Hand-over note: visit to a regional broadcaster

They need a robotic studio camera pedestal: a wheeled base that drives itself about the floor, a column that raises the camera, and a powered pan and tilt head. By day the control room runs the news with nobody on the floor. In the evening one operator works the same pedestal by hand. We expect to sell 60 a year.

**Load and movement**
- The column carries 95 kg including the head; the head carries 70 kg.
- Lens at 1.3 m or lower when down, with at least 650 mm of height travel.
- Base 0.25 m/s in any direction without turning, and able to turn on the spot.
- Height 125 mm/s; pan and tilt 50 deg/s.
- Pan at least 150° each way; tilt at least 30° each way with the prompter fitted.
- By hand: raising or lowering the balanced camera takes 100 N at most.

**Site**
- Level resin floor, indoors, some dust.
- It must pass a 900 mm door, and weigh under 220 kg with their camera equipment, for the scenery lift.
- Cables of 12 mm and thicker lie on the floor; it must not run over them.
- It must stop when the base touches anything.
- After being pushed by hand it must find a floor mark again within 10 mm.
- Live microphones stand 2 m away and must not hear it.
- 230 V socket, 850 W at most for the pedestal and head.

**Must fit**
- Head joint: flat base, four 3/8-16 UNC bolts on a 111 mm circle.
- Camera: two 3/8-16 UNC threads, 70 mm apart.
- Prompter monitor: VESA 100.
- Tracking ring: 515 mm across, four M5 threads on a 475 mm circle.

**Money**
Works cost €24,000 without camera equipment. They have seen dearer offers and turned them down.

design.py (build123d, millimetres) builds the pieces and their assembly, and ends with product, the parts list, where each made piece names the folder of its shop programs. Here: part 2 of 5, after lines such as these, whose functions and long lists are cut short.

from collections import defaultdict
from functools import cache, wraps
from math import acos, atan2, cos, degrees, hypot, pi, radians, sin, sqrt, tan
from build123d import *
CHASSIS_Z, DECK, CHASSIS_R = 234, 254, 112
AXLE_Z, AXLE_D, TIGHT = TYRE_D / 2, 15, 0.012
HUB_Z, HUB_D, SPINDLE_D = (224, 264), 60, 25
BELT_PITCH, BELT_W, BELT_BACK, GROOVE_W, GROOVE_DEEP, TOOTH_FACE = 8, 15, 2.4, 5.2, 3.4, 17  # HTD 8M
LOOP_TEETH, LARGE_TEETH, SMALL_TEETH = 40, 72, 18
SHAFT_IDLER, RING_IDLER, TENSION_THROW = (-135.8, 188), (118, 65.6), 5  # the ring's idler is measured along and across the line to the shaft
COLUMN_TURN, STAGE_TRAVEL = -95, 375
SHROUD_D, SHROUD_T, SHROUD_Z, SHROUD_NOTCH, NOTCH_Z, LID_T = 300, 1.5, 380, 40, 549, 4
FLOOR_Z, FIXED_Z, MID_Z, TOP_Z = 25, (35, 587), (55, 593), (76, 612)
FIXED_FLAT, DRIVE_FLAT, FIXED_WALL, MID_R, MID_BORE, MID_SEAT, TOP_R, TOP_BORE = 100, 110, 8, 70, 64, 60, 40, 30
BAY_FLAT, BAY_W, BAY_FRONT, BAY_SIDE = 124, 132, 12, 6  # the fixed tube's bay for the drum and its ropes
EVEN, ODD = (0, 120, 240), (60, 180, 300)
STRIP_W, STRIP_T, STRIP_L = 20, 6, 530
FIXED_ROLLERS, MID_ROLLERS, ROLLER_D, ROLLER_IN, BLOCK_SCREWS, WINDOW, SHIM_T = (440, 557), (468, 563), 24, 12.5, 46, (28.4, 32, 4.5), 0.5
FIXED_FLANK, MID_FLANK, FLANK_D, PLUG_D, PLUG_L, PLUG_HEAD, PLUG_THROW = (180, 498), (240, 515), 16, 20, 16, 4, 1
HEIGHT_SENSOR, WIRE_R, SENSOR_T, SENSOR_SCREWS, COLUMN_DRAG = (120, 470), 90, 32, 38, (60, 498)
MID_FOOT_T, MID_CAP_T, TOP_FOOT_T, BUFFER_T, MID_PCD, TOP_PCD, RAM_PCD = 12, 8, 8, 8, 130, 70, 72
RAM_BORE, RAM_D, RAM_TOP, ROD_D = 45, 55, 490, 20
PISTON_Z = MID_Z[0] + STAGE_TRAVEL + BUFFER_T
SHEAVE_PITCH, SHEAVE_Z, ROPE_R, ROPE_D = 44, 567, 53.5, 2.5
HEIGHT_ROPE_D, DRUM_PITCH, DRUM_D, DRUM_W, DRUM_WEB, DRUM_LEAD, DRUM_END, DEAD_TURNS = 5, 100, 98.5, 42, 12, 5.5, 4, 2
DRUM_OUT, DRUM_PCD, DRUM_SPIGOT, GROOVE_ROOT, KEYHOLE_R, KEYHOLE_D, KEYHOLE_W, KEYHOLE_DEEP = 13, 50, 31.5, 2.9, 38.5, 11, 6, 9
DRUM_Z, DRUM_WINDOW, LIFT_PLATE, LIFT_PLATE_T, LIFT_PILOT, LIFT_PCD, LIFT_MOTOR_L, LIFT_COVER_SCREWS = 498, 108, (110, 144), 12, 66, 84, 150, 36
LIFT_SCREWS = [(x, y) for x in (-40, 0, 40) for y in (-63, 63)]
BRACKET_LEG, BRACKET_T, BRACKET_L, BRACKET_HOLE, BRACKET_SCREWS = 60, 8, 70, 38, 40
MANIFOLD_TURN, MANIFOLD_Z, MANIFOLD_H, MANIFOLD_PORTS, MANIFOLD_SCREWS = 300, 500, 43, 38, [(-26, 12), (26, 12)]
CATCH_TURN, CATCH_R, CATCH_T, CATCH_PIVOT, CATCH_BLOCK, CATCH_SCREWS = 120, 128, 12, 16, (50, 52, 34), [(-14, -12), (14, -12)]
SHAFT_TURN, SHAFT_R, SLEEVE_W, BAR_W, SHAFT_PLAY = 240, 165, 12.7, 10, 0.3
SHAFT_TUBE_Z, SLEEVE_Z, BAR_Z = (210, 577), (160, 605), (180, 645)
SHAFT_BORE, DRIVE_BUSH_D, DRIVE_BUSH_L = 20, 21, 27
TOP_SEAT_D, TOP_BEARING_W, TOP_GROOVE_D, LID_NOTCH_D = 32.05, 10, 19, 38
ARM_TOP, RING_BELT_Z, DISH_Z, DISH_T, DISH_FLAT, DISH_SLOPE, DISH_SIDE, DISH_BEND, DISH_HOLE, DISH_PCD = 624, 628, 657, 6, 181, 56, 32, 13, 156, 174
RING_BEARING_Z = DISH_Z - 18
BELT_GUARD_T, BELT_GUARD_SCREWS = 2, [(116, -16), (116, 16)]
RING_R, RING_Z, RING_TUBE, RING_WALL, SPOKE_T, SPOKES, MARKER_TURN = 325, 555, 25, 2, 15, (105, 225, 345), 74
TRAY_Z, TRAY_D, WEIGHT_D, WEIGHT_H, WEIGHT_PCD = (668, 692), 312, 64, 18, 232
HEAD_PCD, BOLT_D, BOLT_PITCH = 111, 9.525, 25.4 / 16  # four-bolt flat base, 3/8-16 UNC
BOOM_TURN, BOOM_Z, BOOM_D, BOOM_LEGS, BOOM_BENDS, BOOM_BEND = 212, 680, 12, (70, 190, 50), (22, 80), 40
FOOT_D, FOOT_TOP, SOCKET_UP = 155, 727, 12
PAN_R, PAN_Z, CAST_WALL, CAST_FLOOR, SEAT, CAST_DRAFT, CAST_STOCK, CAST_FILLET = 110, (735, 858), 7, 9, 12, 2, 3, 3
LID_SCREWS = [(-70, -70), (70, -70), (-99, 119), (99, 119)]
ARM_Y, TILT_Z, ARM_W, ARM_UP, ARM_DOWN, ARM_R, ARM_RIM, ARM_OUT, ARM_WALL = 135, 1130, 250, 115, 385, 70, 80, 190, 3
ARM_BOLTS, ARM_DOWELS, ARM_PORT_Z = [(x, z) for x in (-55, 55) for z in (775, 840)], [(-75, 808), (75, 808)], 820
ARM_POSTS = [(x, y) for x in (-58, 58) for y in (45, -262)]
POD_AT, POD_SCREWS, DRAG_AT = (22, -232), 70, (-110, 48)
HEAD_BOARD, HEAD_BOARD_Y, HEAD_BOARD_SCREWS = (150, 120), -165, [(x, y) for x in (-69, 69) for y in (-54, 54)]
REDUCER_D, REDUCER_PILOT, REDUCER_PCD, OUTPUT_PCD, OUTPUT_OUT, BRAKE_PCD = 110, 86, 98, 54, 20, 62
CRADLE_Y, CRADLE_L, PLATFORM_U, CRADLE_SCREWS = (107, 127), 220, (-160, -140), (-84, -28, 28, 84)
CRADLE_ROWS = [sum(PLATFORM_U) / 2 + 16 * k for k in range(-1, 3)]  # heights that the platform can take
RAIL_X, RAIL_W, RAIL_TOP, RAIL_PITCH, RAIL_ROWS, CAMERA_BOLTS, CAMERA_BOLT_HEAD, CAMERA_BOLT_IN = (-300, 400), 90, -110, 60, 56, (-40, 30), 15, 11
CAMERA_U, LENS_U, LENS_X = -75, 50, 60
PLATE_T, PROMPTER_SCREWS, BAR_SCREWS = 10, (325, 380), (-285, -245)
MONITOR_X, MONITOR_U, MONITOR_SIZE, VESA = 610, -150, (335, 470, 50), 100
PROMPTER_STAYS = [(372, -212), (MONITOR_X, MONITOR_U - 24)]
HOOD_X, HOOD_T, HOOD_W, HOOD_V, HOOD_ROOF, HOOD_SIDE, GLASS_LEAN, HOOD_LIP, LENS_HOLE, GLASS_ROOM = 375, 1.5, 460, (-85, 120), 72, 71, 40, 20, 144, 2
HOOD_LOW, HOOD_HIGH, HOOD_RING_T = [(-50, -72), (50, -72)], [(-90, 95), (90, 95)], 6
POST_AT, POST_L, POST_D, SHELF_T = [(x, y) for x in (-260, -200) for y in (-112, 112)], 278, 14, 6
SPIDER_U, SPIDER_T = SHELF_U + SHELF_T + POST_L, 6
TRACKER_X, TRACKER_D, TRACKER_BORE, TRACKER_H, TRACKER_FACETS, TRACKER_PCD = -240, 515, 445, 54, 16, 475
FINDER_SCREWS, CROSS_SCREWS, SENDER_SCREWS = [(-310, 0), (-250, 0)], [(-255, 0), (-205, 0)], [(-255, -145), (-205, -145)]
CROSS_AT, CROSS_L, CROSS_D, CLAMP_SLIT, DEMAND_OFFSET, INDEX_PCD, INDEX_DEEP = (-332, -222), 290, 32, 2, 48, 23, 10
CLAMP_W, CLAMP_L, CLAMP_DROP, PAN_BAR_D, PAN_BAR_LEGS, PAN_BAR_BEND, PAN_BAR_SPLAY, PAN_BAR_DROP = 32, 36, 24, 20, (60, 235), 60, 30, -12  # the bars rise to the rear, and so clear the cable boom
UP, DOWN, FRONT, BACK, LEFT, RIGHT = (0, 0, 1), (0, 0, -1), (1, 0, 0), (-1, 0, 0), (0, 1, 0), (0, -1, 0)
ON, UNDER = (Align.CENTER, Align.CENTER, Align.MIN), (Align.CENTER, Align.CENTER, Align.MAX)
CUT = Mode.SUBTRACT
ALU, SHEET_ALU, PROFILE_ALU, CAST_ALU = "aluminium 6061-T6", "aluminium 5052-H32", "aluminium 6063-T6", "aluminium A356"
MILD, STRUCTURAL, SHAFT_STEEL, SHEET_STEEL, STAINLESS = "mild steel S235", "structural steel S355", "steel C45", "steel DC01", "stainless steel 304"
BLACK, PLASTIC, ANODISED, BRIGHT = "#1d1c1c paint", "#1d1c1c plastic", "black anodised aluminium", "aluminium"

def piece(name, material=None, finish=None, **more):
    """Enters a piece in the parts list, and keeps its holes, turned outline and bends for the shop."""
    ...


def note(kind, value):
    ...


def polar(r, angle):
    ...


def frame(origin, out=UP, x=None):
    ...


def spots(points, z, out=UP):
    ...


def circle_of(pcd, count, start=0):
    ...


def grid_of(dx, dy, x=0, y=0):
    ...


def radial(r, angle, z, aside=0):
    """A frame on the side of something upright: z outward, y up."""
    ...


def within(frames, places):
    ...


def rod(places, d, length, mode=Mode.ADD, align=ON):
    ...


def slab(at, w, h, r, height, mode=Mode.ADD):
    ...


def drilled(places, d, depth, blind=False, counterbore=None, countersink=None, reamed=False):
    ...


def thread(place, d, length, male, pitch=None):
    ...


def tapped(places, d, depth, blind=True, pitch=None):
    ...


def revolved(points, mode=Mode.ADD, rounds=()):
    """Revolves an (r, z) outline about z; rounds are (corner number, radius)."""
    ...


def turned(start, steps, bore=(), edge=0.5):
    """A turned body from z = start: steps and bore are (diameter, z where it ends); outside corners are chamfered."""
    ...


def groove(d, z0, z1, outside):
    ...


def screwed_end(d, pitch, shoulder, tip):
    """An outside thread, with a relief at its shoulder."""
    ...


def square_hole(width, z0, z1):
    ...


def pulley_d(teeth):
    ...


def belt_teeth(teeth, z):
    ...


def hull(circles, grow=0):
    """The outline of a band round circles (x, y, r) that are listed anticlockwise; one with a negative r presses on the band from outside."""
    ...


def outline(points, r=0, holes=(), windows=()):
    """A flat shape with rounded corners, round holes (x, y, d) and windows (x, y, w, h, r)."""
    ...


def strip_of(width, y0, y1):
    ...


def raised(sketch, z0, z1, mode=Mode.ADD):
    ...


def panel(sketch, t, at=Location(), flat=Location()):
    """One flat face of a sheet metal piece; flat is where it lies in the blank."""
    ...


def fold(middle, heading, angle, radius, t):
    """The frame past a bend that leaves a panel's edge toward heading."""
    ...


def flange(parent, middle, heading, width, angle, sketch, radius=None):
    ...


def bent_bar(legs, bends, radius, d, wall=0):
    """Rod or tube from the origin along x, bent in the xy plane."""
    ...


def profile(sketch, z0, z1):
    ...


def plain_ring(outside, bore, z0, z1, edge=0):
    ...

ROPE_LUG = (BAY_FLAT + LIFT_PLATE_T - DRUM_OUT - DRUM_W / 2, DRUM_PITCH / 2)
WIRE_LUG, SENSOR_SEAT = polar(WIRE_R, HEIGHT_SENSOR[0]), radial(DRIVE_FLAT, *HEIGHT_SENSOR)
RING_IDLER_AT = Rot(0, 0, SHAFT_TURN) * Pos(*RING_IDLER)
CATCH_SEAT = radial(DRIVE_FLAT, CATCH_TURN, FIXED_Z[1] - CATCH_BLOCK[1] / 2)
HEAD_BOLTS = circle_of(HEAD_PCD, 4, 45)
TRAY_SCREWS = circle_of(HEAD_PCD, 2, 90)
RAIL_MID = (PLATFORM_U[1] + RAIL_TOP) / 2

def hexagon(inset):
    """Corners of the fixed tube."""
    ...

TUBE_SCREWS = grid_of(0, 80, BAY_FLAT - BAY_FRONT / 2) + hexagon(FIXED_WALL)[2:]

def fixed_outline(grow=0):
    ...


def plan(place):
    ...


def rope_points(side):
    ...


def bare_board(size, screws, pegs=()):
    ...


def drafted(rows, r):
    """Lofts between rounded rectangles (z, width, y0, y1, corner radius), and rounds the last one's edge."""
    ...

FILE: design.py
# ------------------------------------------------------------------ column
def roller_seats(flat, turns, heights):
    return [radial(flat, a, z) for a in turns for z in heights]


def roller_windows(seats):
    for seat in seats:
        slab(seat, *WINDOW, -12, CUT)
    tapped(within(seats, spots(grid_of(0, BLOCK_SCREWS), 0)), 6, 8, False)


def flank_plugs(seat):
    return within([seat], spots(grid_of(STRIP_W + FLANK_D, 0), 0))


def flank_holes(seat):
    drilled(flank_plugs(seat), PLUG_D, 14, reamed=True)
    tapped([seat], 6, 8, False)


def stage_section(r, strips, pads=()):
    """The outside of a moving stage, with slots for its bearing strips."""
    with BuildSketch() as s:
        Circle(r)
        for a in pads:
            with Locations(Rot(0, 0, a) * Pos(r - 5, 0)):
                RectangleRounded(10, 66 if a == MID_FLANK[0] else 38, 1)
        for a in strips:
            with Locations(Rot(0, 0, a) * Pos(r - 3.5, 0)):
                RectangleRounded(10, STRIP_W + 8, 1)
            with Locations(Rot(0, 0, a) * Pos(r + 2, 0)):
                Rectangle(4, STRIP_W + 0.2, mode=CUT)
    return s.sketch


def mid_bore(inset):
    with BuildSketch() as s:
        Circle(MID_BORE - inset)
        for turns, flat in ((ODD, MID_SEAT), (EVEN, MID_R - 8)):
            with Locations(*[Rot(0, 0, a) * Pos(flat - inset + 5, 0) for a in turns]):
                Rectangle(10, 60, mode=CUT)
    return s.sketch


@piece("Fixed tube", PROFILE_ALU, BRIGHT)
def make_fixed_tube():
    with BuildSketch() as section:
        add(fixed_outline())
        add(outline(hexagon(FIXED_WALL), 50), mode=CUT)
        RectangleRounded(BAY_FLAT - BAY_FRONT, BAY_W - 2 * BAY_SIDE, 5, align=(Align.MIN, Align.CENTER), mode=CUT)
    with BuildPart() as p:
        profile(section.sketch, *FIXED_Z)
        roller_windows(roller_seats(FIXED_FLAT, ODD, FIXED_ROLLERS))
        flank_holes(radial(FIXED_FLAT, *FIXED_FLANK))
        rod([radial(BAY_FLAT, 0, DRUM_Z)], DRUM_WINDOW, BAY_FRONT, CUT, UNDER)
        tapped(within([radial(FIXED_FLAT, MANIFOLD_TURN, MANIFOLD_Z)], spots(MANIFOLD_SCREWS, 0)), 5, FIXED_WALL, False)
        tapped(within([radial(BAY_FLAT, 0, DRUM_Z)], spots(LIFT_SCREWS, 0)), 8, BAY_FRONT, False)
        tapped(within([CATCH_SEAT], spots(CATCH_SCREWS, 0)), 8, FIXED_WALL, False)
        drilled([SENSOR_SEAT], 15, FIXED_WALL)
        tapped(within([SENSOR_SEAT], spots(grid_of(SENSOR_SCREWS, 0), 0)), 4, FIXED_WALL, False)
        tapped([radial(FIXED_FLAT, *COLUMN_DRAG)], 10, FIXED_WALL, False)
        tapped([radial(FIXED_FLAT, a, DECK + BRACKET_HOLE, x) for a in ODD for x, _ in grid_of(BRACKET_SCREWS, 0)], 8, FIXED_WALL, False)
        tapped(spots(TUBE_SCREWS, FIXED_Z[0], DOWN), 6, 17)
        tapped(spots(TUBE_SCREWS[::2], FIXED_Z[1]), 5, 10)
    return p.part


@piece("Column bracket", ALU, BRIGHT)
def make_column_bracket():
    leg, t = BRACKET_LEG, BRACKET_T
    with BuildPart() as p:
        raised(outline([(0, 0), (leg, 0), (leg, t), (t, t), (t, leg), (0, leg)]), -BRACKET_L / 2, BRACKET_L / 2)
        for z, _ in grid_of(BRACKET_SCREWS, 0):
            drilled([frame((BRACKET_HOLE, 0, z), RIGHT), frame((0, BRACKET_HOLE, z), BACK)], 9, t)
    return p.part


@piece("Column floor", MILD, "zinc steel")
def make_column_floor():
    t = FIXED_Z[0] - FLOOR_Z
    with BuildPart() as p:
        raised(fixed_outline(), 0, t)
        rod([Pos(*ROPE_LUG)], 17, t, CUT)
        drilled(spots(TUBE_SCREWS, t), 6.6, t)
        tapped([Pos(0, 0, t)], 16, t, False, 1.5)
        drilled(spots(rope_points(-1), t), 5.5, t)
    return p.part


@piece("Middle tube", PROFILE_ALU, ANODISED)
def make_middle_tube():
    with BuildSketch() as section:
        add(stage_section(MID_R, ODD, EVEN))
        add(mid_bore(0), mode=CUT)
    with BuildPart() as p:
        profile(section.sketch, *MID_Z)
        roller_windows(roller_seats(MID_R, EVEN, MID_ROLLERS))
        tapped([radial(MID_R, a, SHEAVE_Z) for a in ODD], 6, MID_R - MID_SEAT, False)
        flank_holes(radial(MID_R, *MID_FLANK))
        tapped(spots(circle_of(MID_PCD, 3, 60), MID_Z[0], DOWN) + spots(circle_of(MID_PCD, 3, 60), MID_Z[1]), 5, 10)
    return p.part


@piece("Middle foot", ALU, BRIGHT)
def make_middle_foot():
    with BuildPart() as p:  # the gap round the rod vents the ram
        rod([Pos()], 2 * MID_R + 8, MID_FOOT_T)
        raised(hull([(0, 0, ROPE_LUG[1] + 8), (*ROPE_LUG, 8)]), 0, MID_FOOT_T)
        raised(hull([(0, 0, 30), (*WIRE_LUG, 7)]), 0, MID_FOOT_T)
        rod([Pos()], ROD_D + 2, MID_FOOT_T, CUT)
        drilled([Pos(*ROPE_LUG, MID_FOOT_T)], 8.4, MID_FOOT_T)
        tapped([Pos(*WIRE_LUG, MID_FOOT_T)], 4, MID_FOOT_T, False)
        drilled(spots(circle_of(MID_PCD, 3, 60) + circle_of(RAM_PCD, 4, 45), MID_FOOT_T), 5.5, MID_FOOT_T)
        drilled(spots(rope_points(-1), MID_FOOT_T), 7, MID_FOOT_T)
    return p.part


@piece("Middle cap", ALU, ANODISED)
def make_middle_cap():
    shaft, t = polar(SHAFT_R, SHAFT_TURN), MID_CAP_T
    with BuildPart() as p:
        raised(hull([(0, 0, MID_R + 7), (*ROPE_LUG, 13), (0, 0, MID_R + 7), (*shaft, 20)]), 0, t)
        rod([Pos()], 2 * (TOP_R + STRIP_T) + 6, t, CUT)
        rod([Pos(*shaft)], 26.3, t, CUT)
        drilled([Pos(*ROPE_LUG, t)], 8.4, t)
        drilled(spots(circle_of(MID_PCD, 3, 60), t), 5.5, t, countersink=11.2)
    return p.part


@piece("Top tube", PROFILE_ALU, ANODISED)
def make_top_tube():
    with BuildSketch() as section:
        add(stage_section(TOP_R, EVEN))
        Circle(TOP_BORE, mode=CUT)
    with BuildPart() as p:
        profile(section.sketch, *TOP_Z)
        tapped(spots(circle_of(TOP_PCD, 3), TOP_Z[0], DOWN) + spots(circle_of(TOP_PCD, 6), TOP_Z[1]), 5, 15)
    return p.part


@piece("Top foot", MILD, "zinc steel")
def make_top_foot():
    with BuildPart() as p:
        raised(mid_bore(1), 0, TOP_FOOT_T)
        rod([Pos()], RAM_D + 3, TOP_FOOT_T, CUT)
        drilled(spots(circle_of(TOP_PCD, 3), 0, DOWN), 5.5, TOP_FOOT_T, countersink=11.2)
        drilled(spots(rope_points(-1), TOP_FOOT_T), 5.5, TOP_FOOT_T)
        tapped(spots(rope_points(1), TOP_FOOT_T), 5, TOP_FOOT_T, False)
    return p.part


@piece("Bearing strip", "spring steel", "steel")
def make_bearing_strip():
    with BuildPart() as p:
        Box(STRIP_T, STRIP_W, STRIP_L, align=ON)
    return p.part


@piece("Roller block", ALU, ANODISED)
def make_roller_block():
    with BuildPart() as p:
        slab(Pos(), 28, 22, 2, -ROLLER_IN - 8)
        slab(Pos(), 15.2, 30, 0, -ROLLER_IN - 8, CUT)
        slab(Pos(), 32, BLOCK_SCREWS + 13, 5, 6)
        drilled(spots(grid_of(0, BLOCK_SCREWS), 6), 6.6, 6)
        drilled([frame((14, 0, -ROLLER_IN), FRONT)], 8, 28, reamed=True)
    return p.part


@piece("Roller shim", STAINLESS, "stainless steel")
def make_roller_shim():
    with BuildPart() as p:  # picked from 0.1 to 1 thick to take out the roller's play
        slab(Pos(), 36, BLOCK_SCREWS + 13, 5, SHIM_T)
        slab(Pos(), WINDOW[0], ROLLER_D + 2, 1.5, SHIM_T, CUT)
        rod(spots(grid_of(0, BLOCK_SCREWS), 0), 6.6, SHIM_T, CUT)
    return p.part


@piece("Flank eccentric", SHAFT_STEEL, "blackened steel")
def make_flank_eccentric():
    with BuildPart() as p:  # a pin spanner turns it until its roller meets the edge of the strip; the throw is too small to turn back
        turned(-PLUG_L, [(PLUG_D - 0.04, 0), (28, PLUG_HEAD)])
        tapped([Pos(0, PLUG_THROW, PLUG_HEAD)], 6, PLUG_L + PLUG_HEAD, False)
        drilled(spots(grid_of(14, 0), PLUG_HEAD), 3, PLUG_HEAD, blind=True)
    return p.part


@piece("Sheave", ALU, BRIGHT)
def make_sheave():
    with BuildPart() as p:  # on a bearing 608
        turned(0, [(SHEAVE_PITCH + 4, 8)], [(19, 1), (22 - TIGHT, 8)], 0.3)
        groove(SHEAVE_PITCH - ROPE_D, 3, 6, SHEAVE_PITCH + 4)
    return p.part


@piece("Ram barrel", STRUCTURAL, "steel")
def make_ram_barrel():
    mouth, lead_in = MID_Z[0], 3
    outside = [(RAM_D / 2, mouth), (RAM_D / 2, RAM_TOP)]
    inside = [(RAM_BORE / 2, RAM_TOP), (RAM_BORE / 2, mouth + lead_in), (RAM_BORE / 2 + lead_in * tan(radians(15)), mouth)]  # ISO 3601-2 lead-in
    note("turned", (outside, inside))
    with BuildPart() as p:  # honed cylinder tube
        revolved(outside + inside)
    return p.part


@piece("Ram flange", MILD, "steel")
def make_ram_flange():
    with BuildPart() as p:
        turned(0, [(84, 7)], [(RAM_D + 0.1, 7)])
        tapped(spots(circle_of(RAM_PCD, 4, 45), 7), 5, 7, False)
    return p.part


@piece("Ram cap", MILD, "steel")
def make_ram_cap():
    with BuildPart() as p:
        turned(-4, [(RAM_BORE - 0.2, 0), (RAM_D, 8)])
    return p.part


@piece("Ram rod", STAINLESS, "stainless steel")
def make_ram_rod():
    with BuildPart() as p:  # the gas comes up its bore
        turned(FLOOR_Z, [(16, FIXED_Z[0]), (ROD_D, PISTON_Z), (16, PISTON_Z + 20)], [(8, PISTON_Z + 20)])
        screwed_end(16, 1.5, FIXED_Z[0], FLOOR_Z)
        screwed_end(16, 1.5, PISTON_Z, PISTON_Z + 20)
        tapped([frame((0, 0, FLOOR_Z), DOWN)], 10, 8, pitch=1)
    return p.part


@piece("Piston", "phosphor bronze", "bronze")
def make_piston():
    with BuildPart() as p:
        turned(0, [(RAM_BORE - 0.15, 26)])
        groove(RAM_BORE - 5, 15, 19, RAM_BORE)
        tapped([Pos(0, 0, 26)], 16, 26, False, 1.5)
    return p.part


@piece("Buffer", "rubber NBR", "black rubber")
def make_buffer():
    return plain_ring(42, ROD_D + 2, 0, BUFFER_T)


def on_groove(z, r=DRUM_PITCH / 2):
    """The place of the drum's groove at a distance z from the motor's side, with y along it."""
    return Rot(0, 0, 360 * (z - DRUM_END) / DRUM_LEAD) * Pos(r, 0, z)


@piece("Lift drum", ALU, BRIGHT)
def make_lift_drum():
    root, deep = (DRUM_PITCH - HEIGHT_ROPE_D) / 2, 2
    mouth = GROOVE_ROOT / 2 + deep * tan(radians(30))
    with BuildPart() as one_turn:
        with BuildLine():
            Helix(DRUM_LEAD, DRUM_LEAD, root)
        with BuildSketch(Plane.XZ):
            Polygon((root, -GROOVE_ROOT / 2), (root + deep, -mouth), (root + deep, mouth), (root, GROOVE_ROOT / 2), align=None)
        sweep(is_frenet=True)
    with BuildPart() as p:  # on a flange ISO 9409-1-50; each rope ends in a swaged ball that lies in a keyhole
        turned(-4, [(DRUM_SPIGOT - 0.03, 0), (DRUM_D, DRUM_W)], [(20, DRUM_WEB), (64, DRUM_W)])
        for k in range(-1, 8):
            add(Pos(0, 0, DRUM_END + k * DRUM_LEAD) * one_turn.part, mode=CUT)
        for z, floor in ((DRUM_END, 0), (DRUM_W - DRUM_END, DRUM_W - KEYHOLE_DEEP)):
            at = on_groove(z, KEYHOLE_R) * Pos(0, 0, floor - z)
            rod([at], KEYHOLE_D, KEYHOLE_DEEP, CUT)
            slab(at * Pos(7, 0), 14, KEYHOLE_W, 0, KEYHOLE_DEEP, CUT)
        drilled(spots(circle_of(DRUM_PCD, 6, 30), 0, DOWN), 6.6, DRUM_WEB)
    return p.part


@piece("Lift plate", ALU, BRIGHT)
def make_lift_plate():
    with BuildPart() as p:
        slab(Pos(), *LIFT_PLATE, 8, LIFT_PLATE_T)
        rod([Pos()], LIFT_PILOT + 0.3, LIFT_PLATE_T, CUT)
        drilled(spots(LIFT_SCREWS, 0, DOWN), 9, LIFT_PLATE_T)
        drilled(spots(circle_of(LIFT_PCD, 6), 0, DOWN), 6.6, LIFT_PLATE_T, countersink=13.5)
    return p.part


LIFT_END = BAY_FLAT + LIFT_PLATE_T + LIFT_MOTOR_L


@piece("Lift cover", "PA12", PLASTIC)
def make_lift_cover():
    """Drawn with z outward from the column's axis and y up from the drum."""
    body = lambda w: drafted([(90 - w, 212 - 2 * w, -94 + w, 88 - w, 48 - w), (LIFT_END + 3 - w, 184 - 2 * w, -92 + w, 46 - w, 48 - w)], 24 - w)
    with BuildPart() as p:
        add(body(0))
        add(body(3), mode=CUT)
        rod([frame((0, -120, 0), LEFT)], SHROUD_D + 2, 240, CUT)
        slab(frame((0, -80, SHROUD_D / 2), RIGHT, FRONT), 24, 50, 8, 30, CUT)  # way for the motor's cable
        rod(spots(grid_of(LIFT_COVER_SCREWS, LIFT_COVER_SCREWS), LIFT_END), 4.5, 3, CUT)
        rod([Pos(0, 0, LIFT_END)], 26, 3, CUT)  # for the clutch's release knob
    return p.part


@piece("Column shroud", SHEET_ALU, BLACK)
def make_column_shroud():
    with BuildPart() as p:
        turned(SHROUD_Z, [(SHROUD_D, FIXED_Z[1])], [(SHROUD_D - 2 * SHROUD_T, FIXED_Z[1])], 0)
        for turn, angle, z0, z1 in shroud_windows():
            raised(outline([(0, 0), polar(SHROUD_D, turn - angle / 2), polar(SHROUD_D, turn + angle / 2)]), z0, z1, CUT)
    return p.part


def shroud_windows():
    return [(0, SHROUD_NOTCH, SHROUD_Z, NOTCH_Z), (MANIFOLD_TURN, 24, MANIFOLD_Z - 14, MANIFOLD_Z + 14),
            (COLUMN_DRAG[0], 5, COLUMN_DRAG[1] - 6.5, COLUMN_DRAG[1] + 6.5)]


@piece("Shroud lid", SHEET_ALU, BLACK)
def make_shroud_lid():
    with BuildPart() as p:
        rod([Pos()], SHROUD_D, LID_T)
        rod([Pos()], 2 * MID_R + 26, LID_T, CUT)
        rod(spots([polar(CATCH_R, CATCH_TURN)], 0), 13.5, LID_T, CUT)
        rod([Pos(*ROPE_LUG)], 20, LID_T, CUT)
        rod([Pos(*polar(SHAFT_R, SHAFT_TURN))], LID_NOTCH_D, LID_T, CUT)  # the sleeve's circlip dips in as the buffer gives
        drilled(spots(TUBE_SCREWS[::2], LID_T), 5.5, LID_T, countersink=11.2)
    return p.part


@piece("Gas manifold", ALU, BRIGHT)
def make_gas_manifold():
    with BuildPart() as p:  # gauge and charging valve in front, relief valve and hose at the ends of the gallery
        slab(Pos(), 68, 38, 3, MANIFOLD_H)
        drilled(spots(MANIFOLD_SCREWS, MANIFOLD_H), 5.5, MANIFOLD_H, counterbore=(11, 21))
        ports = spots(grid_of(MANIFOLD_PORTS, 0), MANIFOLD_H)
        drilled(ports, 5, MANIFOLD_H - 20, blind=True)
        drilled([frame((34, 0, 22), FRONT)], 6, 68)
        tapped(ports + [frame((34 * s, 0, 22), (s, 0, 0)) for s in (1, -1)], 10, 8, pitch=1)
    return p.part


@piece("Catch block", ALU, BRIGHT)
def make_catch_block():
    w, h, t = CATCH_BLOCK
    with BuildPart() as p:  # leads the catch's load into the fixed tube
        slab(Pos(), w, h, 3, t)
        drilled(spots(CATCH_SCREWS, t), 9, t, counterbore=(14, 12))
        tapped([frame((0, h / 2, CATCH_R - DRIVE_FLAT), LEFT)], 12, 21)
    return p.part


@piece("Catch post", STAINLESS, "stainless steel")
def make_catch_post():
    shoulder = ARM_TOP - FIXED_Z[1] - LID_T
    top = shoulder + CATCH_T + 0.55
    with BuildPart() as p:
        turned(-22, [(12, 0), (26, shoulder), (CATCH_PIVOT - 0.08, top)])
        screwed_end(12, 1.75, 0, -22)
        tapped([Pos(0, 0, top)], 8, 17)
        drilled([radial(13, 90, 9)], 6, 26)  # for a tommy bar
    return p.part


@piece("Column catch", STRUCTURAL, "zinc steel")
def make_column_catch():
    hub = (0, 0, 14)
    with BuildPart() as p:  # either wing turns over the top plate's lug, and holds the unloaded column down against 17.5 bar
        raised(hull([(0, -20, 7), hub, (0, 20, 7), hub]), 0, CATCH_T)
        drilled([Pos(0, 0, CATCH_T)], CATCH_PIVOT, CATCH_T, reamed=True)
    return p.part


# ------------------------------------------------------------------ steering ring and its shaft
def square(width, r):
    return outline(strip_of(width, -width / 2, width / 2), r)


@piece("Shaft tube", PROFILE_ALU, ANODISED)
def make_shaft_tube():
    foot, top = SHAFT_TUBE_Z
    with BuildPart() as p:
        turned(foot, [(SPINDLE_D - 0.06, top)], [(SHAFT_BORE, top)], 0)
        drilled([Pos(0, 0, top)], DRIVE_BUSH_D, DRIVE_BUSH_L + 1, blind=True, reamed=True)
    return p.part


@piece("Drive bush", "phosphor bronze", "bronze")
def make_drive_bush():
    with BuildPart() as p:  # pressed into the shaft tube; the sleeve slides in its square
        turned(-DRIVE_BUSH_L, [(DRIVE_BUSH_D + 0.04, 0), (SPINDLE_D, 3)], [(SLEEVE_W, 3)], 0.3)
        square_hole(SLEEVE_W + SHAFT_PLAY, -DRIVE_BUSH_L, 3)
    return p.part


@piece("Shaft sleeve", STAINLESS, "stainless steel")
def make_shaft_sleeve():
    with BuildPart() as p:  # square tube 12.7 x 1.2
        raised(square(SLEEVE_W, 1.5), *SLEEVE_Z)
        raised(square(BAR_W + SHAFT_PLAY, 0.3), *SLEEVE_Z, CUT)
    return p.part


@piece("Shaft bar", "brass C360", "brass")
def make_shaft_bar():
    with BuildPart() as p:  # slides in the stainless sleeve without galling
        raised(square(BAR_W, 0.5), *BAR_Z)
    return p.part


@piece("Sleeve bush", "phosphor bronze", "bronze")
def make_sleeve_bush():
    with BuildPart() as p:  # hangs the sleeve in the middle cap
        turned(-MID_CAP_T - 5, [(26, 0), (34, 4)], [(SLEEVE_W, 4)], 0.3)
        groove(24.9, -MID_CAP_T - 1.6, -MID_CAP_T - 0.3, 26)  # DIN 471
        square_hole(SLEEVE_W + 0.1, -MID_CAP_T - 5, 4)
    return p.part


@piece("Top pulley", ALU, BRIGHT)
def make_top_pulley():
    d, seat = pulley_d(SMALL_TEETH), ARM_TOP - RING_BELT_Z
    under = seat - TOP_BEARING_W
    foot = under - 3
    with BuildPart() as p:
        turned(foot, [(20 + TIGHT, seat), (23, -2), (d + 6, 0), (d, TOOTH_FACE)], [(BAR_W, TOOTH_FACE)], 0.3)
        groove(TOP_GROOVE_D, under - 1.3, under, 20)  # DIN 471
        belt_teeth(SMALL_TEETH, 0)
        square_hole(BAR_W + 0.1, foot, TOOTH_FACE)
        tapped([radial(d / 2, 0, TOOTH_FACE / 2)], 4, d / 2 - 4.5, False)
    return p.part


@piece("Top plate", ALU, ANODISED)
def make_top_plate():
    t, shaft, turn = ARM_TOP - TOP_Z[1], polar(SHAFT_R, SHAFT_TURN), Rot(0, 0, BOOM_TURN - COLUMN_TURN)
    with BuildPart() as p:
        raised(hull([(0, 0, 72), (*polar(CATCH_R - 30, CATCH_TURN), 14), (*shaft, 23), (*plan(RING_IDLER_AT), 20)]), 0, t)
        rod([Pos(*shaft, t)], TOP_SEAT_D, TOP_BEARING_W, CUT, UNDER)  # seat of bearing 3804, whose two rows bear the overhung pulley
        rod([Pos(*shaft)], 29, t, CUT)
        drilled(spots(circle_of(TOP_PCD, 6), t), 5.5, t, counterbore=(11, 6))
        tapped(within([turn], spots(HEAD_BOLTS, t)), BOLT_D, t, False)  # the waisted head bolts are wound through, and so stay captive
        tapped(within([Rot(0, 0, SHAFT_TURN)], spots(BELT_GUARD_SCREWS, t)), 4, t, False)
        tapped(within([turn], spots(TRAY_SCREWS, t)) + [RING_IDLER_AT * Pos(TENSION_THROW, 0, t)], 6, t, False)
    return p.part


@piece("Column head", ALU, BRIGHT)
def make_column_head():
    with BuildPart() as p:  # seat of bearing 61826
        turned(ARM_TOP, [(138, RING_BEARING_Z), (130 + TIGHT, DISH_Z - 1), (129, TRAY_Z[0])], [(88, TRAY_Z[0])])
        drilled(spots(HEAD_BOLTS, TRAY_Z[0]), 10, TRAY_Z[0] - ARM_TOP)
        drilled(spots(TRAY_SCREWS, TRAY_Z[0]), 6.6, TRAY_Z[0] - ARM_TOP)
    return p.part


@piece("Ring spacer", ALU, BRIGHT)
def make_ring_spacer():
    return plain_ring(138, 129.2, DISH_Z, TRAY_Z[0], 0.3)  # through it the tray clamps the inner ring of the 61826


@piece("Ring pulley", ALU, BRIGHT)
def make_ring_pulley():
    d, top = pulley_d(LARGE_TEETH), DISH_Z - RING_BELT_Z
    with BuildPart() as p:  # the dish clamps the outer ring of the 61826 on its shoulder
        turned(0, [(d, TOOTH_FACE), (d + 6, top)], [(DISH_HOLE, RING_BEARING_Z - RING_BELT_Z), (165 - TIGHT, top)])
        belt_teeth(LARGE_TEETH, 0)
        tapped(spots(circle_of(DISH_PCD, 6), top), 4, 8)
    return p.part


def dish_line(out):
    """Start, middle and end of the dish's shoulder, and its rim, at a distance out from its inside."""
    centre, r = Vector(DISH_FLAT, DISH_Z - DISH_BEND), DISH_BEND + out
    arc = [centre + Vector(polar(r, 90 - DISH_SLOPE * k / 2)) for k in range(3)]
    return arc + [arc[2] + Vector(polar(DISH_SIDE, -DISH_SLOPE))]


@piece("Ring dish", SHEET_ALU, BLACK)
def make_ring_dish():
    with BuildPart() as p:
        with BuildSketch(Plane.XZ):
            with BuildLine():
                a, b = dish_line(0), dish_line(DISH_T)
                Polyline(a[0], (DISH_HOLE / 2, a[0].Y), (DISH_HOLE / 2, b[0].Y), b[0])
                ThreePointArc(*a[:3])
                ThreePointArc(*b[:3])
                Polyline(a[2], a[3], b[3], b[2])
            make_face()
        revolve(axis=Axis.Z)
        drilled(spots(circle_of(DISH_PCD, 6), DISH_Z + DISH_T), 4.5, DISH_T)
    return p.part


@piece("Belt guard", "PA12", PLASTIC)
def make_belt_guard():
    pulleys, under = [(0, 0, 96.5), (*polar(SHAFT_R, SHAFT_TURN), 28), (*plan(RING_IDLER_AT), 32)], [(v.X, v.Y) for v in dish_line(-2)]
    with BuildPart() as p:  # shuts the ring's belt in under the dish
        raised(hull(pulleys, BELT_GUARD_T), ARM_TOP, DISH_Z - 3)
        raised(hull(pulleys), ARM_TOP + BELT_GUARD_T, DISH_Z, CUT)
        revolved(under + [(under[-1][0], DISH_Z)], CUT)
        for (x, y, _), d in zip(pulleys, (140, 53, 42)):
            rod([Pos(x, y, ARM_TOP)], d, BELT_GUARD_T, CUT)
        rod(within([Rot(0, 0, SHAFT_TURN)], spots(BELT_GUARD_SCREWS, ARM_TOP)), 4.5, BELT_GUARD_T, CUT)
    return p.part


@piece("Ring spoke", SHEET_ALU, BLACK)
def make_ring_spoke():
    _, _, top, rim = dish_line(DISH_T + 0.1)
    centre, across = Vector(RING_R, RING_Z), Vector(polar(8, 58))
    with BuildPart() as p:
        raised(outline([tuple(v)[:2] for v in (top, rim, centre - across, centre + across, top + Vector(polar(10, 90 - DISH_SLOPE)))]), 0, SPOKE_T)
        rod([Pos(centre)], RING_TUBE + 0.4, SPOKE_T, CUT)
    return p.part


@piece("Steering ring", PROFILE_ALU, BLACK)
def make_steering_ring():
    with BuildPart() as p:
        Torus(RING_R, RING_TUBE / 2)  # its ends are butt-welded at a spoke
        Torus(RING_R, RING_TUBE / 2 - RING_WALL, mode=CUT)
    return p.part


@piece("Ring marker", "PA12", "#d8341c plastic")
def make_ring_marker():
    """A saddle on the ring that tells the hand where the wheels point."""
    with BuildPart() as p:
        with BuildSketch(Plane.XZ):
            with Locations((RING_R, -10)):
                SlotCenterToCenter(20, RING_TUBE + 6, rotation=90)
                SlotCenterToCenter(20, RING_TUBE + 0.3, rotation=90, mode=CUT)
                Rectangle(40, 40, align=(Align.CENTER, Align.MAX), mode=CUT)
        revolve(axis=Axis.Z, revolution_arc=10)
    return p.part


@piece("Weight tray", ALU, ANODISED)
def make_weight_tray():
    t = TRAY_Z[1] - TRAY_Z[0]
    with BuildPart() as p:
        rod([Pos()], TRAY_D, t)
        rod(spots(circle_of(WEIGHT_PCD, 6, 30), t), WEIGHT_D + 2, WEIGHT_H - 4, CUT, UNDER)
        drilled(spots(HEAD_BOLTS, t), 10, t)
        drilled(spots(TRAY_SCREWS, t), 6.6, t, counterbore=(11, 9))
        tapped([radial(TRAY_D / 2, 0, BOOM_Z - TRAY_Z[0])], BOOM_D, 20)
    return p.part


@piece("Trim weight", MILD, BLACK)
def make_trim_weight():
    return plain_ring(WEIGHT_D, 20, 0, WEIGHT_H, 1)


@piece("Cable boom", "alloy steel 42CrMo4", BLACK)
def make_cable_boom():
    with BuildPart() as p:  # holds the head's cable outside the steering ring
        bent_bar(BOOM_LEGS, BOOM_BENDS, BOOM_BEND, BOOM_D)
        thread(frame((0, 0, 0), BACK), BOOM_D, 28, True)
    return p.part


# ------------------------------------------------------------------ head
@piece("Head foot", ALU, ANODISED)
def make_head_foot():
    h = FOOT_TOP - TRAY_Z[1]
    with BuildPart() as p:
        turned(0, [(FOOT_D, h + 4)], [(84, h - 11), (16, h), (70.1, h + 4)], 1)
        tapped(spots(HEAD_BOLTS, 0, DOWN), BOLT_D, 18)
        drilled(spots(circle_of(OUTPUT_PCD, 6, 30), h), 6.6, 11)
        drilled([radial(FOOT_D / 2, 0, SOCKET_UP)], 12, FOOT_D / 2 - 40)
        tapped([radial(FOOT_D / 2, 0, SOCKET_UP)], 16, 13, pitch=1.5)
    return p.part


@piece("Cable tube", STAINLESS, "stainless steel")
def make_cable_tube():
    return plain_ring(15.9, 13.9, -10, OUTPUT_OUT + 88)  # keeps the wires off the pan rotor


def pan_outline(inset, end):
    r = PAN_R - inset
    return hull([(0, 0, r), (r - 8, end - 8, 8), (8 - r, end - 8, 8)])


def cast_pilot(z):
    with Locations((0, 0, z)):
        Cone(REDUCER_PILOT / 2 - CAST_STOCK, REDUCER_PILOT / 2 - CAST_STOCK - 1, SEAT + 2 * CAST_STOCK, align=ON, mode=CUT)


def lean(depth):
    return depth * tan(radians(CAST_DRAFT))


def pan_outside(stock):
    rows = [(z, lean(PAN_Z[1] - z)) for z in (PAN_Z[0] - stock, PAN_Z[1] + stock)]
    with BuildPart() as p:
        loft([Pos(0, 0, z) * pan_outline(inset, ARM_Y + CAST_STOCK + 2.5 - 0.6 * inset).face() for z, inset in rows], ruled=True)
    return p.part


def pan_casting(stock=0):
    """The pan housing as poured, with stock on its underside, seat, rim and end."""
    z0, floor, z1 = PAN_Z[0] - stock, PAN_Z[0] + CAST_FLOOR, PAN_Z[1] + stock
    rows = [(z, lean(PAN_Z[1] - z)) for z in (floor, z1)]
    with BuildPart() as room:
        loft([Pos(0, 0, z) * pan_outline(CAST_WALL + inset, ARM_Y - 12 - inset).face() for z, inset in rows], ruled=True)
        fillet(room.edges().group_by(Axis.Z)[0], 5)
        with Locations(*spots(LID_SCREWS, floor - 1)):
            Cone(8 + lean(PAN_Z[1] - floor + 1), 8 - lean(stock), z1 - floor + 1, align=ON, mode=CUT)
    with BuildPart() as p:
        add(pan_outside(stock))
        add(room.part, mode=CUT)
        with Locations((0, 0, floor - 1)):
            Cone(REDUCER_D / 2 + 8, REDUCER_D / 2 + 4 - stock, SEAT - CAST_FLOOR + 1 + stock, align=ON)
        fillet(p.edges(Select.NEW), CAST_FILLET)
        cast_pilot(z0)
    return p.part


@piece("Pan housing", CAST_ALU, BLACK)
def make_pan_housing():
    with BuildPart() as p:
        add(pan_casting())
        split(bisect_by=Plane.XZ.offset(-ARM_Y))
        rod([Pos(0, 0, PAN_Z[0])], REDUCER_PILOT + 0.1, SEAT, CUT)
        tapped(spots(circle_of(REDUCER_PCD, 6), PAN_Z[0], DOWN), 5, SEAT, False)
        tapped(spots(LID_SCREWS, PAN_Z[1]), 4, 10)
        tapped([frame((x, ARM_Y, z), LEFT) for x, z in ARM_BOLTS], 8, 16, False)
        drilled([frame((x, ARM_Y, z), LEFT) for x, z in ARM_DOWELS], 6, 15, reamed=True)
        drilled([frame((0, ARM_Y, ARM_PORT_Z), LEFT)], 25, 15)
    return p.part


@piece("Pan lid", "PA12", PLASTIC)
def make_pan_lid():
    with BuildPart() as p:
        raised(pan_outline(0, ARM_Y - 0.5), 0, 14)
        fillet(p.edges().group_by(Axis.Z)[-1], 7)
        raised(pan_outline(5, ARM_Y - 5.5), 0, 11, CUT)
        rod(spots(LID_SCREWS, 0), 15, 11)
        rod(spots(LID_SCREWS, 0), 4.5, 14, CUT)
        rod(spots(LID_SCREWS, 8), 8, 6, CUT)
    return p.part


def arm_row(z, inset):
    return z, ARM_W - 2 * inset, inset - ARM_DOWN, ARM_UP - inset, ARM_R - inset


def on_arm(points):
    return [(-x, z - TILT_Z) for x, z in points]


def arm_pads():
    """Machined pads (x, y, diameter) on the floor of the arm."""
    small = ARM_POSTS + on_arm(ARM_BOLTS) + [(x, y + HEAD_BOARD_Y) for x, y in HEAD_BOARD_SCREWS]
    return [(0, 0, REDUCER_D + 6)] + [(x, y, 16) for x, y in small]


def arm_outside(stock):
    with BuildPart() as p:
        add(drafted([arm_row(z, lean(ARM_RIM - z)) for z in (ARM_RIM + stock, -4)], 14))
        split(bisect_by=Plane.XY.offset(-stock))
    return p.part


def arm_casting(stock=0):
    """The arm as poured: origin on the tilt axis, y up, z outward."""
    with BuildPart() as p:
        add(arm_outside(stock))
        add(drafted([arm_row(z, lean(ARM_RIM - z) + CAST_WALL) for z in (ARM_RIM + 5, CAST_FLOOR)], 5), mode=CUT)
        for x, y, d in arm_pads():
            with Locations((x, y, CAST_FLOOR - 1)):
                Cone(d / 2 + 1, d / 2 - stock / 4, SEAT - CAST_FLOOR + 1 + stock, align=ON)
            fillet(p.edges(Select.NEW), CAST_FILLET)
        cast_pilot(-stock)
    return p.part


DRAG = frame((ARM_W / 2, *DRAG_AT), FRONT)


@piece("Head arm", CAST_ALU, BLACK)
def make_head_arm():
    with BuildPart() as p:
        add(arm_casting())
        rod([Pos()], REDUCER_PILOT + 0.1, SEAT, CUT)
        tapped(spots(circle_of(REDUCER_PCD, 6), 0, DOWN), 5, SEAT, False)
        drilled(spots(on_arm(ARM_BOLTS), 0, DOWN), 9, SEAT)
        drilled(spots(on_arm(ARM_DOWELS), 0, DOWN), 6.05, CAST_FLOOR, reamed=True)
        drilled(spots(on_arm([(0, ARM_PORT_Z)]), 0, DOWN), 25, CAST_FLOOR)
        tapped(spots(ARM_POSTS, SEAT), 4, 7)
        tapped(within([Pos(0, HEAD_BOARD_Y)], spots(HEAD_BOARD_SCREWS, SEAT)), 3, 7)
        tapped([DRAG], 16, 10, False, 1)
    return p.part


@cache
def arm_cover_body(inset, past=0):
    """The arm's cover as a solid: its foot slopes in, and its face has a broad radius."""
    def row(z):
        z, width, y0, y1, r = arm_row(z, inset + (z - ARM_RIM) * tan(radians(4)))
        return z, width, inset / cos(radians(32)) + (z - ARM_RIM) * tan(radians(32)) - ARM_DOWN, y1, r
    return drafted([row(ARM_RIM + 0.5 - past), row(ARM_OUT - inset)], 38 - inset)


@piece("Arm cover", "ABS", PLASTIC)
def make_arm_cover():
    with BuildPart() as p:
        add(arm_cover_body(0))
        add(arm_cover_body(ARM_WALL, 10), mode=CUT)
        drilled(spots(ARM_POSTS + grid_of(POD_SCREWS, 0, *POD_AT), ARM_OUT), 4.5, ARM_WALL)
    return p.part


@piece("Arm grip", "PA12", PLASTIC)
def make_arm_grip():
    with BuildPart() as p:
        add(drafted([(0, 116, -20, 20, 16), (36, 106, -17, 12, 13)], 10))
        add(drafted([(0, 110, -17, 17, 13), (33, 101, -14, 9, 10)], 7), mode=CUT)
        rod(spots(grid_of(POD_SCREWS, 0), 0), 10, 34)
        rod(spots(grid_of(POD_SCREWS, 0), 0), 2.7, 13, CUT)
    return p.part


@piece("Cover post", ALU, BRIGHT)
def make_cover_post():
    length = ARM_OUT - ARM_WALL - SEAT
    with BuildPart() as p:
        turned(-6.5, [(4, 0), (12, length)], edge=0.4)
        screwed_end(4, 0.7, 0, -6.5)
        tapped([Pos(0, 0, length)], 4, 10)
    return p.part


@piece("Motor housing", ALU, BRIGHT)
def make_motor_housing():
    with BuildPart() as p:  # stands on the reducer; holds the stator and a bearing 6805
        turned(12, [(REDUCER_D, 20), (82, 62)], [(70, 44), (62, 49), (37 - TIGHT, 56), (33, 62)])
        drilled(spots(circle_of(REDUCER_PCD, 6), 12, DOWN), 5.5, 8)
        tapped(spots(circle_of(BRAKE_PCD, 3, 30), 62), 3, 7)
        drilled([radial(41, 90, 40)], 8, 8)
    return p.part


@piece("Rotor shaft", SHAFT_STEEL, "blackened steel")
def make_rotor_shaft():
    with BuildPart() as p:
        turned(0, [(25.02, 14), (28, 49), (25 + TIGHT, 56), (23.96, 86)], [(18, 86)])
    return p.part

@piece("Head board", "FR4", "green plastic")
def make_head_board():
    return bare_board(HEAD_BOARD, HEAD_BOARD_SCREWS)


@piece("Cradle side", ALU, ANODISED)
def make_cradle_side():
    t, x, u = CRADLE_Y[1] - CRADLE_Y[0], CRADLE_L / 2 - 8, CRADLE_ROWS[0] - 2
    with BuildPart() as p:
        raised(hull([(0, 0, 56), (-x, u + 36, 8), (-x, u, 8), (x, u, 8), (x, u + 36, 8)]), 0, t)
        raised(hull([(-22, -66, 12), (-34, -88, 12), (34, -88, 12), (22, -66, 12)]), 0, t, CUT)
        drilled(spots(circle_of(OUTPUT_PCD, 6, 30), t), 6.6, t, counterbore=(11, 10))
        drilled(spots([(x, row) for x in CRADLE_SCREWS for row in CRADLE_ROWS], 0, DOWN), 9, t, counterbore=(14, 9))
    return p.part


@piece("Cradle platform", ALU, ANODISED)
def make_cradle_platform():
    t = PLATFORM_U[1] - PLATFORM_U[0]
    with BuildPart() as p:
        raised(outline(strip_of(CRADLE_L, -RAIL_ROWS / 2 - 10, CRADLE_Y[0]), 6), 0, t)
        with BuildSketch():  # each slot spans one pitch of the rail's holes, so that the rail clamps anywhere
            with Locations(*grid_of(2 * RAIL_PITCH, RAIL_ROWS)):
                SlotCenterToCenter(RAIL_PITCH, 9)
        extrude(amount=t, mode=CUT)
        tapped([frame((x, CRADLE_Y[0], t / 2), LEFT) for x in CRADLE_SCREWS], 8, 22)
    return p.part


# ------------------------------------------------------------------ mounts of camera, prompter, tracker and pan bars
@piece("Camera rail", PROFILE_ALU, ANODISED)
def make_camera_rail():
    """The balance plate: it slides 90 forward and 190 back on the platform. Drawn with z along the lens and y up."""
    h = (RAIL_TOP - PLATFORM_U[1]) / 2
    with BuildPart() as p:
        raised(outline(strip_of(RAIL_W, -h, h)), *RAIL_X)
        drilled([frame((0, -h, z), RIGHT) for z in CAMERA_BOLTS], 10, 2 * h, counterbore=(CAMERA_BOLT_HEAD, CAMERA_BOLT_IN))
        tapped([frame((x, -h, k * RAIL_PITCH), RIGHT) for x, _ in grid_of(RAIL_ROWS, 0) for k in range(-2, 5)], 8, 18)
        tapped([frame((0, h, z), LEFT) for z, _ in CROSS_SCREWS], 6, 17)
        tapped([frame((s * RAIL_W / 2, 0, z), (s, 0, 0)) for s in (1, -1) for z in PROMPTER_SCREWS + BAR_SCREWS], 6, 12)
    return p.part


@piece("Camera riser", ALU, ANODISED)
def make_camera_riser():
    h = CAMERA_U - RAIL_TOP
    with BuildPart() as p:
        slab(Pos(-55, 0), 220, 50, 0, h)
        drilled(spots([(x, 0) for x in CAMERA_BOLTS], h), 10, h)
    return p.part


@piece("Prompter arm", ALU, ANODISED)
def make_prompter_arm():
    nose, u, seat = HOOD_X - HOOD_RING_T, LENS_U + HOOD_LOW[0][1], MONITOR_U
    x0, x1 = MONITOR_X - VESA / 2 - 15, MONITOR_X + VESA / 2 + 15
    lug = [(MONITOR_X + x, seat - drop) for x, drop in ((-25, 24), (-10, 38), (10, 38), (25, 24))]
    with BuildPart() as p:
        raised(outline([(305, u + 12), (305, -145), (350, -160), (350, -232), (395, -232), (x0, seat - 24), *lug, (x1, seat - 24), (x1, seat), (x0 - 6, seat),
                        (398, -205), (398, -100), (335, -90), (335, u - 11), (nose, u - 11), (nose, u + 12)], 3), 0, PLATE_T)
        drilled(spots([(x, RAIL_MID) for x in PROMPTER_SCREWS] + PROMPTER_STAYS, PLATE_T), 6.6, PLATE_T)
        drilled([frame((x, seat, PLATE_T / 2), LEFT) for x, _ in grid_of(VESA, 0, MONITOR_X)], 4.5, 24)  # VESA 100
        tapped([frame((nose, u, PLATE_T / 2), FRONT)], 5, 14)
    return p.part


@piece("Prompter stay", ALU, ANODISED)
def make_prompter_stay():
    with BuildPart() as p:
        turned(0, [(16, RAIL_W)])
        tapped([frame((0, 0, 0), DOWN), Pos(0, 0, RAIL_W)], 6, 14)
    return p.part


@piece("Hood plate", ALU, ANODISED)
def make_hood_plate():
    with BuildPart() as p:
        raised(outline(strip_of(210, HOOD_V[0] + 2, 110), 8, [(0, 0, LENS_HOLE)]), 0, HOOD_RING_T)
        drilled(spots(HOOD_LOW, HOOD_RING_T), 5.5, HOOD_RING_T)
        tapped(spots(HOOD_HIGH, HOOD_RING_T), 5, HOOD_RING_T, False)
    return p.part


def hood_top_lip(roof):
    return fold((0, HOOD_V[1]), 90, HOOD_ROOF, HOOD_T, HOOD_T) * fold((0, roof), 90, GLASS_LEAN - HOOD_ROOF, HOOD_T, HOOD_T)


# The roof is so long that both lips lie in the plane of the glass.
GLASS = fold((0, HOOD_V[0]), 270, -GLASS_LEAN, HOOD_T, HOOD_T) * Pos(0, HOOD_LIP) * Rot(0, 0, 180)
ROOF_L = -(GLASS.inverse() * hood_top_lip(0)).position.Z / sin(radians(HOOD_ROOF - GLASS_LEAN))
GLASS_L = (GLASS.inverse() * hood_top_lip(ROOF_L)).position.Y + HOOD_LIP
HOOD_FRONT = HOOD_W + 2 * ROOF_L * sin(radians(HOOD_ROOF)) / tan(radians(HOOD_SIDE))


@piece("Prompter hood", SHEET_ALU, BLACK)
def make_prompter_hood():
    low, high = HOOD_V
    side, width, front = high - low - 8, HOOD_W - 4, HOOD_FRONT - 4
    rise, reach = ROOF_L * cos(radians(HOOD_ROOF)), ROOF_L * sin(radians(HOOD_ROOF)) / sin(radians(HOOD_SIDE))
    with BuildPart() as p:
        back = panel(outline(strip_of(HOOD_W, low, high), 0, [(0, 0, LENS_HOLE)] + [(x, y, 5.5) for x, y in HOOD_LOW + HOOD_HIGH]), HOOD_T)
        for s in (1, -1):
            wing = outline([(s * side / 2, 0), (s * side / 2, 3), (-s * (side / 2 + rise - 6), reach - 3), (-s * (side / 2 + rise + 1), reach - 3), (-s * side / 2, 0)])
            flange(back, (s * HOOD_W / 2, (low + high) / 2), 90 - 90 * s, side, HOOD_SIDE, wing)
        roof = flange(back, (0, high), 90, width, HOOD_ROOF, outline([(-width / 2, 0), (width / 2, 0), (front / 2, ROOF_L), (-front / 2, ROOF_L)]))
        flange(roof, (0, ROOF_L), 90, front, GLASS_LEAN - HOOD_ROOF, outline(strip_of(front, 0, HOOD_LIP)))
        flange(back, (0, low), 270, width, -GLASS_LEAN, outline(strip_of(width, 0, HOOD_LIP)))
    return p.part


@piece("Post base", ALU, ANODISED)
def make_post_base():
    with BuildPart() as p:
        holes = [(*c, 9) for c in POST_AT] + [(*c, 6.6) for c in CROSS_SCREWS + SENDER_SCREWS]
        raised(outline([(-276, -165), (-184, -165), (-184, 126), (-276, 126)], 10, holes), 0, SHELF_T)
    return p.part


@piece("Finder shelf", ALU, ANODISED)
def make_finder_shelf():
    with BuildPart() as p:
        holes = [(*c, 9) for c in POST_AT] + [(*c, 6.6) for c in FINDER_SCREWS]
        raised(outline([(-276, -126), (-184, -126), (-184, 126), (-276, 126), (-335, 40), (-335, -40)], 10, holes), 0, SHELF_T)
    return p.part


@piece("Tracker post", ALU, ANODISED)
def make_tracker_post():
    with BuildPart() as p:
        turned(0, [(POST_D, POST_L), (8, POST_L + 18)])
        screwed_end(8, 1.25, POST_L, POST_L + 18)
        tapped([frame((0, 0, 0), DOWN)], 8, 16)
    return p.part


@piece("Tracker spider", SHEET_ALU, ANODISED)
def make_tracker_spider():
    with BuildPart() as p:
        with BuildSketch() as s:
            with Locations((sum(x for x, _ in POST_AT) / 4 - TRACKER_X, 0)):
                Rectangle(90, 254)
            for turn in (35, -35):
                Rectangle(TRACKER_PCD + 20, 22, rotation=turn)
            fillet(s.vertices(), 6)
            with Locations(*[(x - TRACKER_X, y) for x, y in POST_AT]):
                Circle(4.5, mode=CUT)
        extrude(amount=SPIDER_T)
        drilled(spots(TRACKER_SCREWS, SPIDER_T), 5.5, SPIDER_T)
    return p.part


TRACKER_SCREWS = circle_of(TRACKER_PCD, 2, 35) + circle_of(TRACKER_PCD, 2, -35)


@piece("Bar bracket", ALU, BLACK)
def make_bar_bracket():
    with BuildPart() as p:
        raised(hull([(BAR_SCREWS[1], RAIL_MID, 13), (BAR_SCREWS[0], RAIL_MID, 13), (*CROSS_AT, CROSS_D / 2 + 8)]), 0, PLATE_T)
        rod([Pos(*CROSS_AT)], CROSS_D + 0.3, PLATE_T, CUT)
        drilled(spots([(x, RAIL_MID) for x in BAR_SCREWS], PLATE_T), 6.6, PLATE_T)
    return p.part


INDEX_PINS = spots(circle_of(INDEX_PCD, 4), 0, DOWN) + spots(circle_of(INDEX_PCD, 4), CROSS_L)


@piece("Cross bar", ALU, BLACK)
def make_cross_bar():
    with BuildPart() as p:
        turned(0, [(CROSS_D, CROSS_L)])
        tapped([frame((0, 0, 0), DOWN), Pos(0, 0, CROSS_L)], 10, 22)
        drilled(INDEX_PINS, 4, INDEX_DEEP + 2, blind=True, reamed=True)
    return p.part


@piece("Bar clamp", PROFILE_ALU, ANODISED)
def make_bar_clamp():
    """One lever screw shuts the slit on the pan bar and draws the clamp onto the cross bar, whose pins index it in steps of 30 degrees."""
    with BuildPart() as p:
        raised(outline(strip_of(CLAMP_W, -CLAMP_DROP - 14, 18), 3), -CLAMP_L / 2, CLAMP_L / 2)
        drilled([Pos(0, -CLAMP_DROP, CLAMP_L / 2)], PAN_BAR_D, CLAMP_L, reamed=True)
        raised(outline(strip_of(CLAMP_SLIT, -CLAMP_DROP, 18)), -CLAMP_L / 2, CLAMP_L / 2, CUT)
        drilled([frame((CLAMP_W / 2, 0, 0), FRONT)], 10.5, CLAMP_W)
        drilled([frame((-CLAMP_W / 2, y, z), BACK) for y, z in circle_of(INDEX_PCD, 12)], 4.2, 7, blind=True)
    return p.part


@piece("Pan bar", STAINLESS, BLACK)
def make_pan_bar():
    with BuildPart() as p:
        bent_bar(PAN_BAR_LEGS, (PAN_BAR_SPLAY,), PAN_BAR_BEND, PAN_BAR_D, 2.5)
    return p.part


# ------------------------------------------------------------------ standard parts
SCREW_KINDS = {"Cap": "ISO4762", "Button": "ISO7380", "Sunk": "ISO10642", "Set": "ISO4026"}
CAP_HEADS = {3: (5.5, 2.5), 4: (7, 3), 5: (8.5, 4), 6: (10, 5), 8: (13, 6), BOLT_D: (14.3, 7.9)}
BUTTON_HEADS = {3: (5.7, 2), 4: (7.6, 2.5), 5: (9.5, 3), 6: (10.5, 4), 8: (14, 5)}
BEARINGS = {"608": (8, 22, 7), "3804": (20, 32, TOP_BEARING_W), "6002": (15, 32, 9), "6005": (25, 47, 12), "6204": (20, 47, 14), "6805": (25, 37, 7), "61826": (130, 165, 18)}
BEARING_KINDS = {"3804": "double-row angular contact", "61826": "thin-section"}


def hex_prism(across, z0, z1, mode=Mode.ADD):
    with BuildSketch() as s:
        RegularPolygon(across / 2, 6, major_radius=False)
    raised(s.sketch, z0, z1, mode)


def socket_screw(kind, d, length):
    r, tip = d / 2, min(0.6, 0.12 * d)
    if kind == "Cap":
        head, key = CAP_HEADS[d]
        top = [(r, 0), (head / 2, 0), (head / 2, 0.9 * d), (0.45 * head, d), (0, d)]
    elif kind == "Button":
        head, key = BUTTON_HEADS[d]
        top = [(r, 0), (head / 2, 0), (head / 2, 0.08 * d), (0.45 * head, 0.22 * d), (0.24 * head, 0.55 * d), (0, 0.55 * d)]
    elif kind == "Sunk":
        key, top = 0.6 * d, [(r, -0.62 * d), (1.12 * d, 0), (0, 0)]
    else:
        key, top = r, [(r, 0), (0, 0)]
    with BuildPart() as p:
        revolved([(0, -length), (r - tip, -length), (r, tip - length)] + top)
        hex_prism(key, top[-1][1] - 0.45 * d, top[-1][1], CUT)
    return p.part
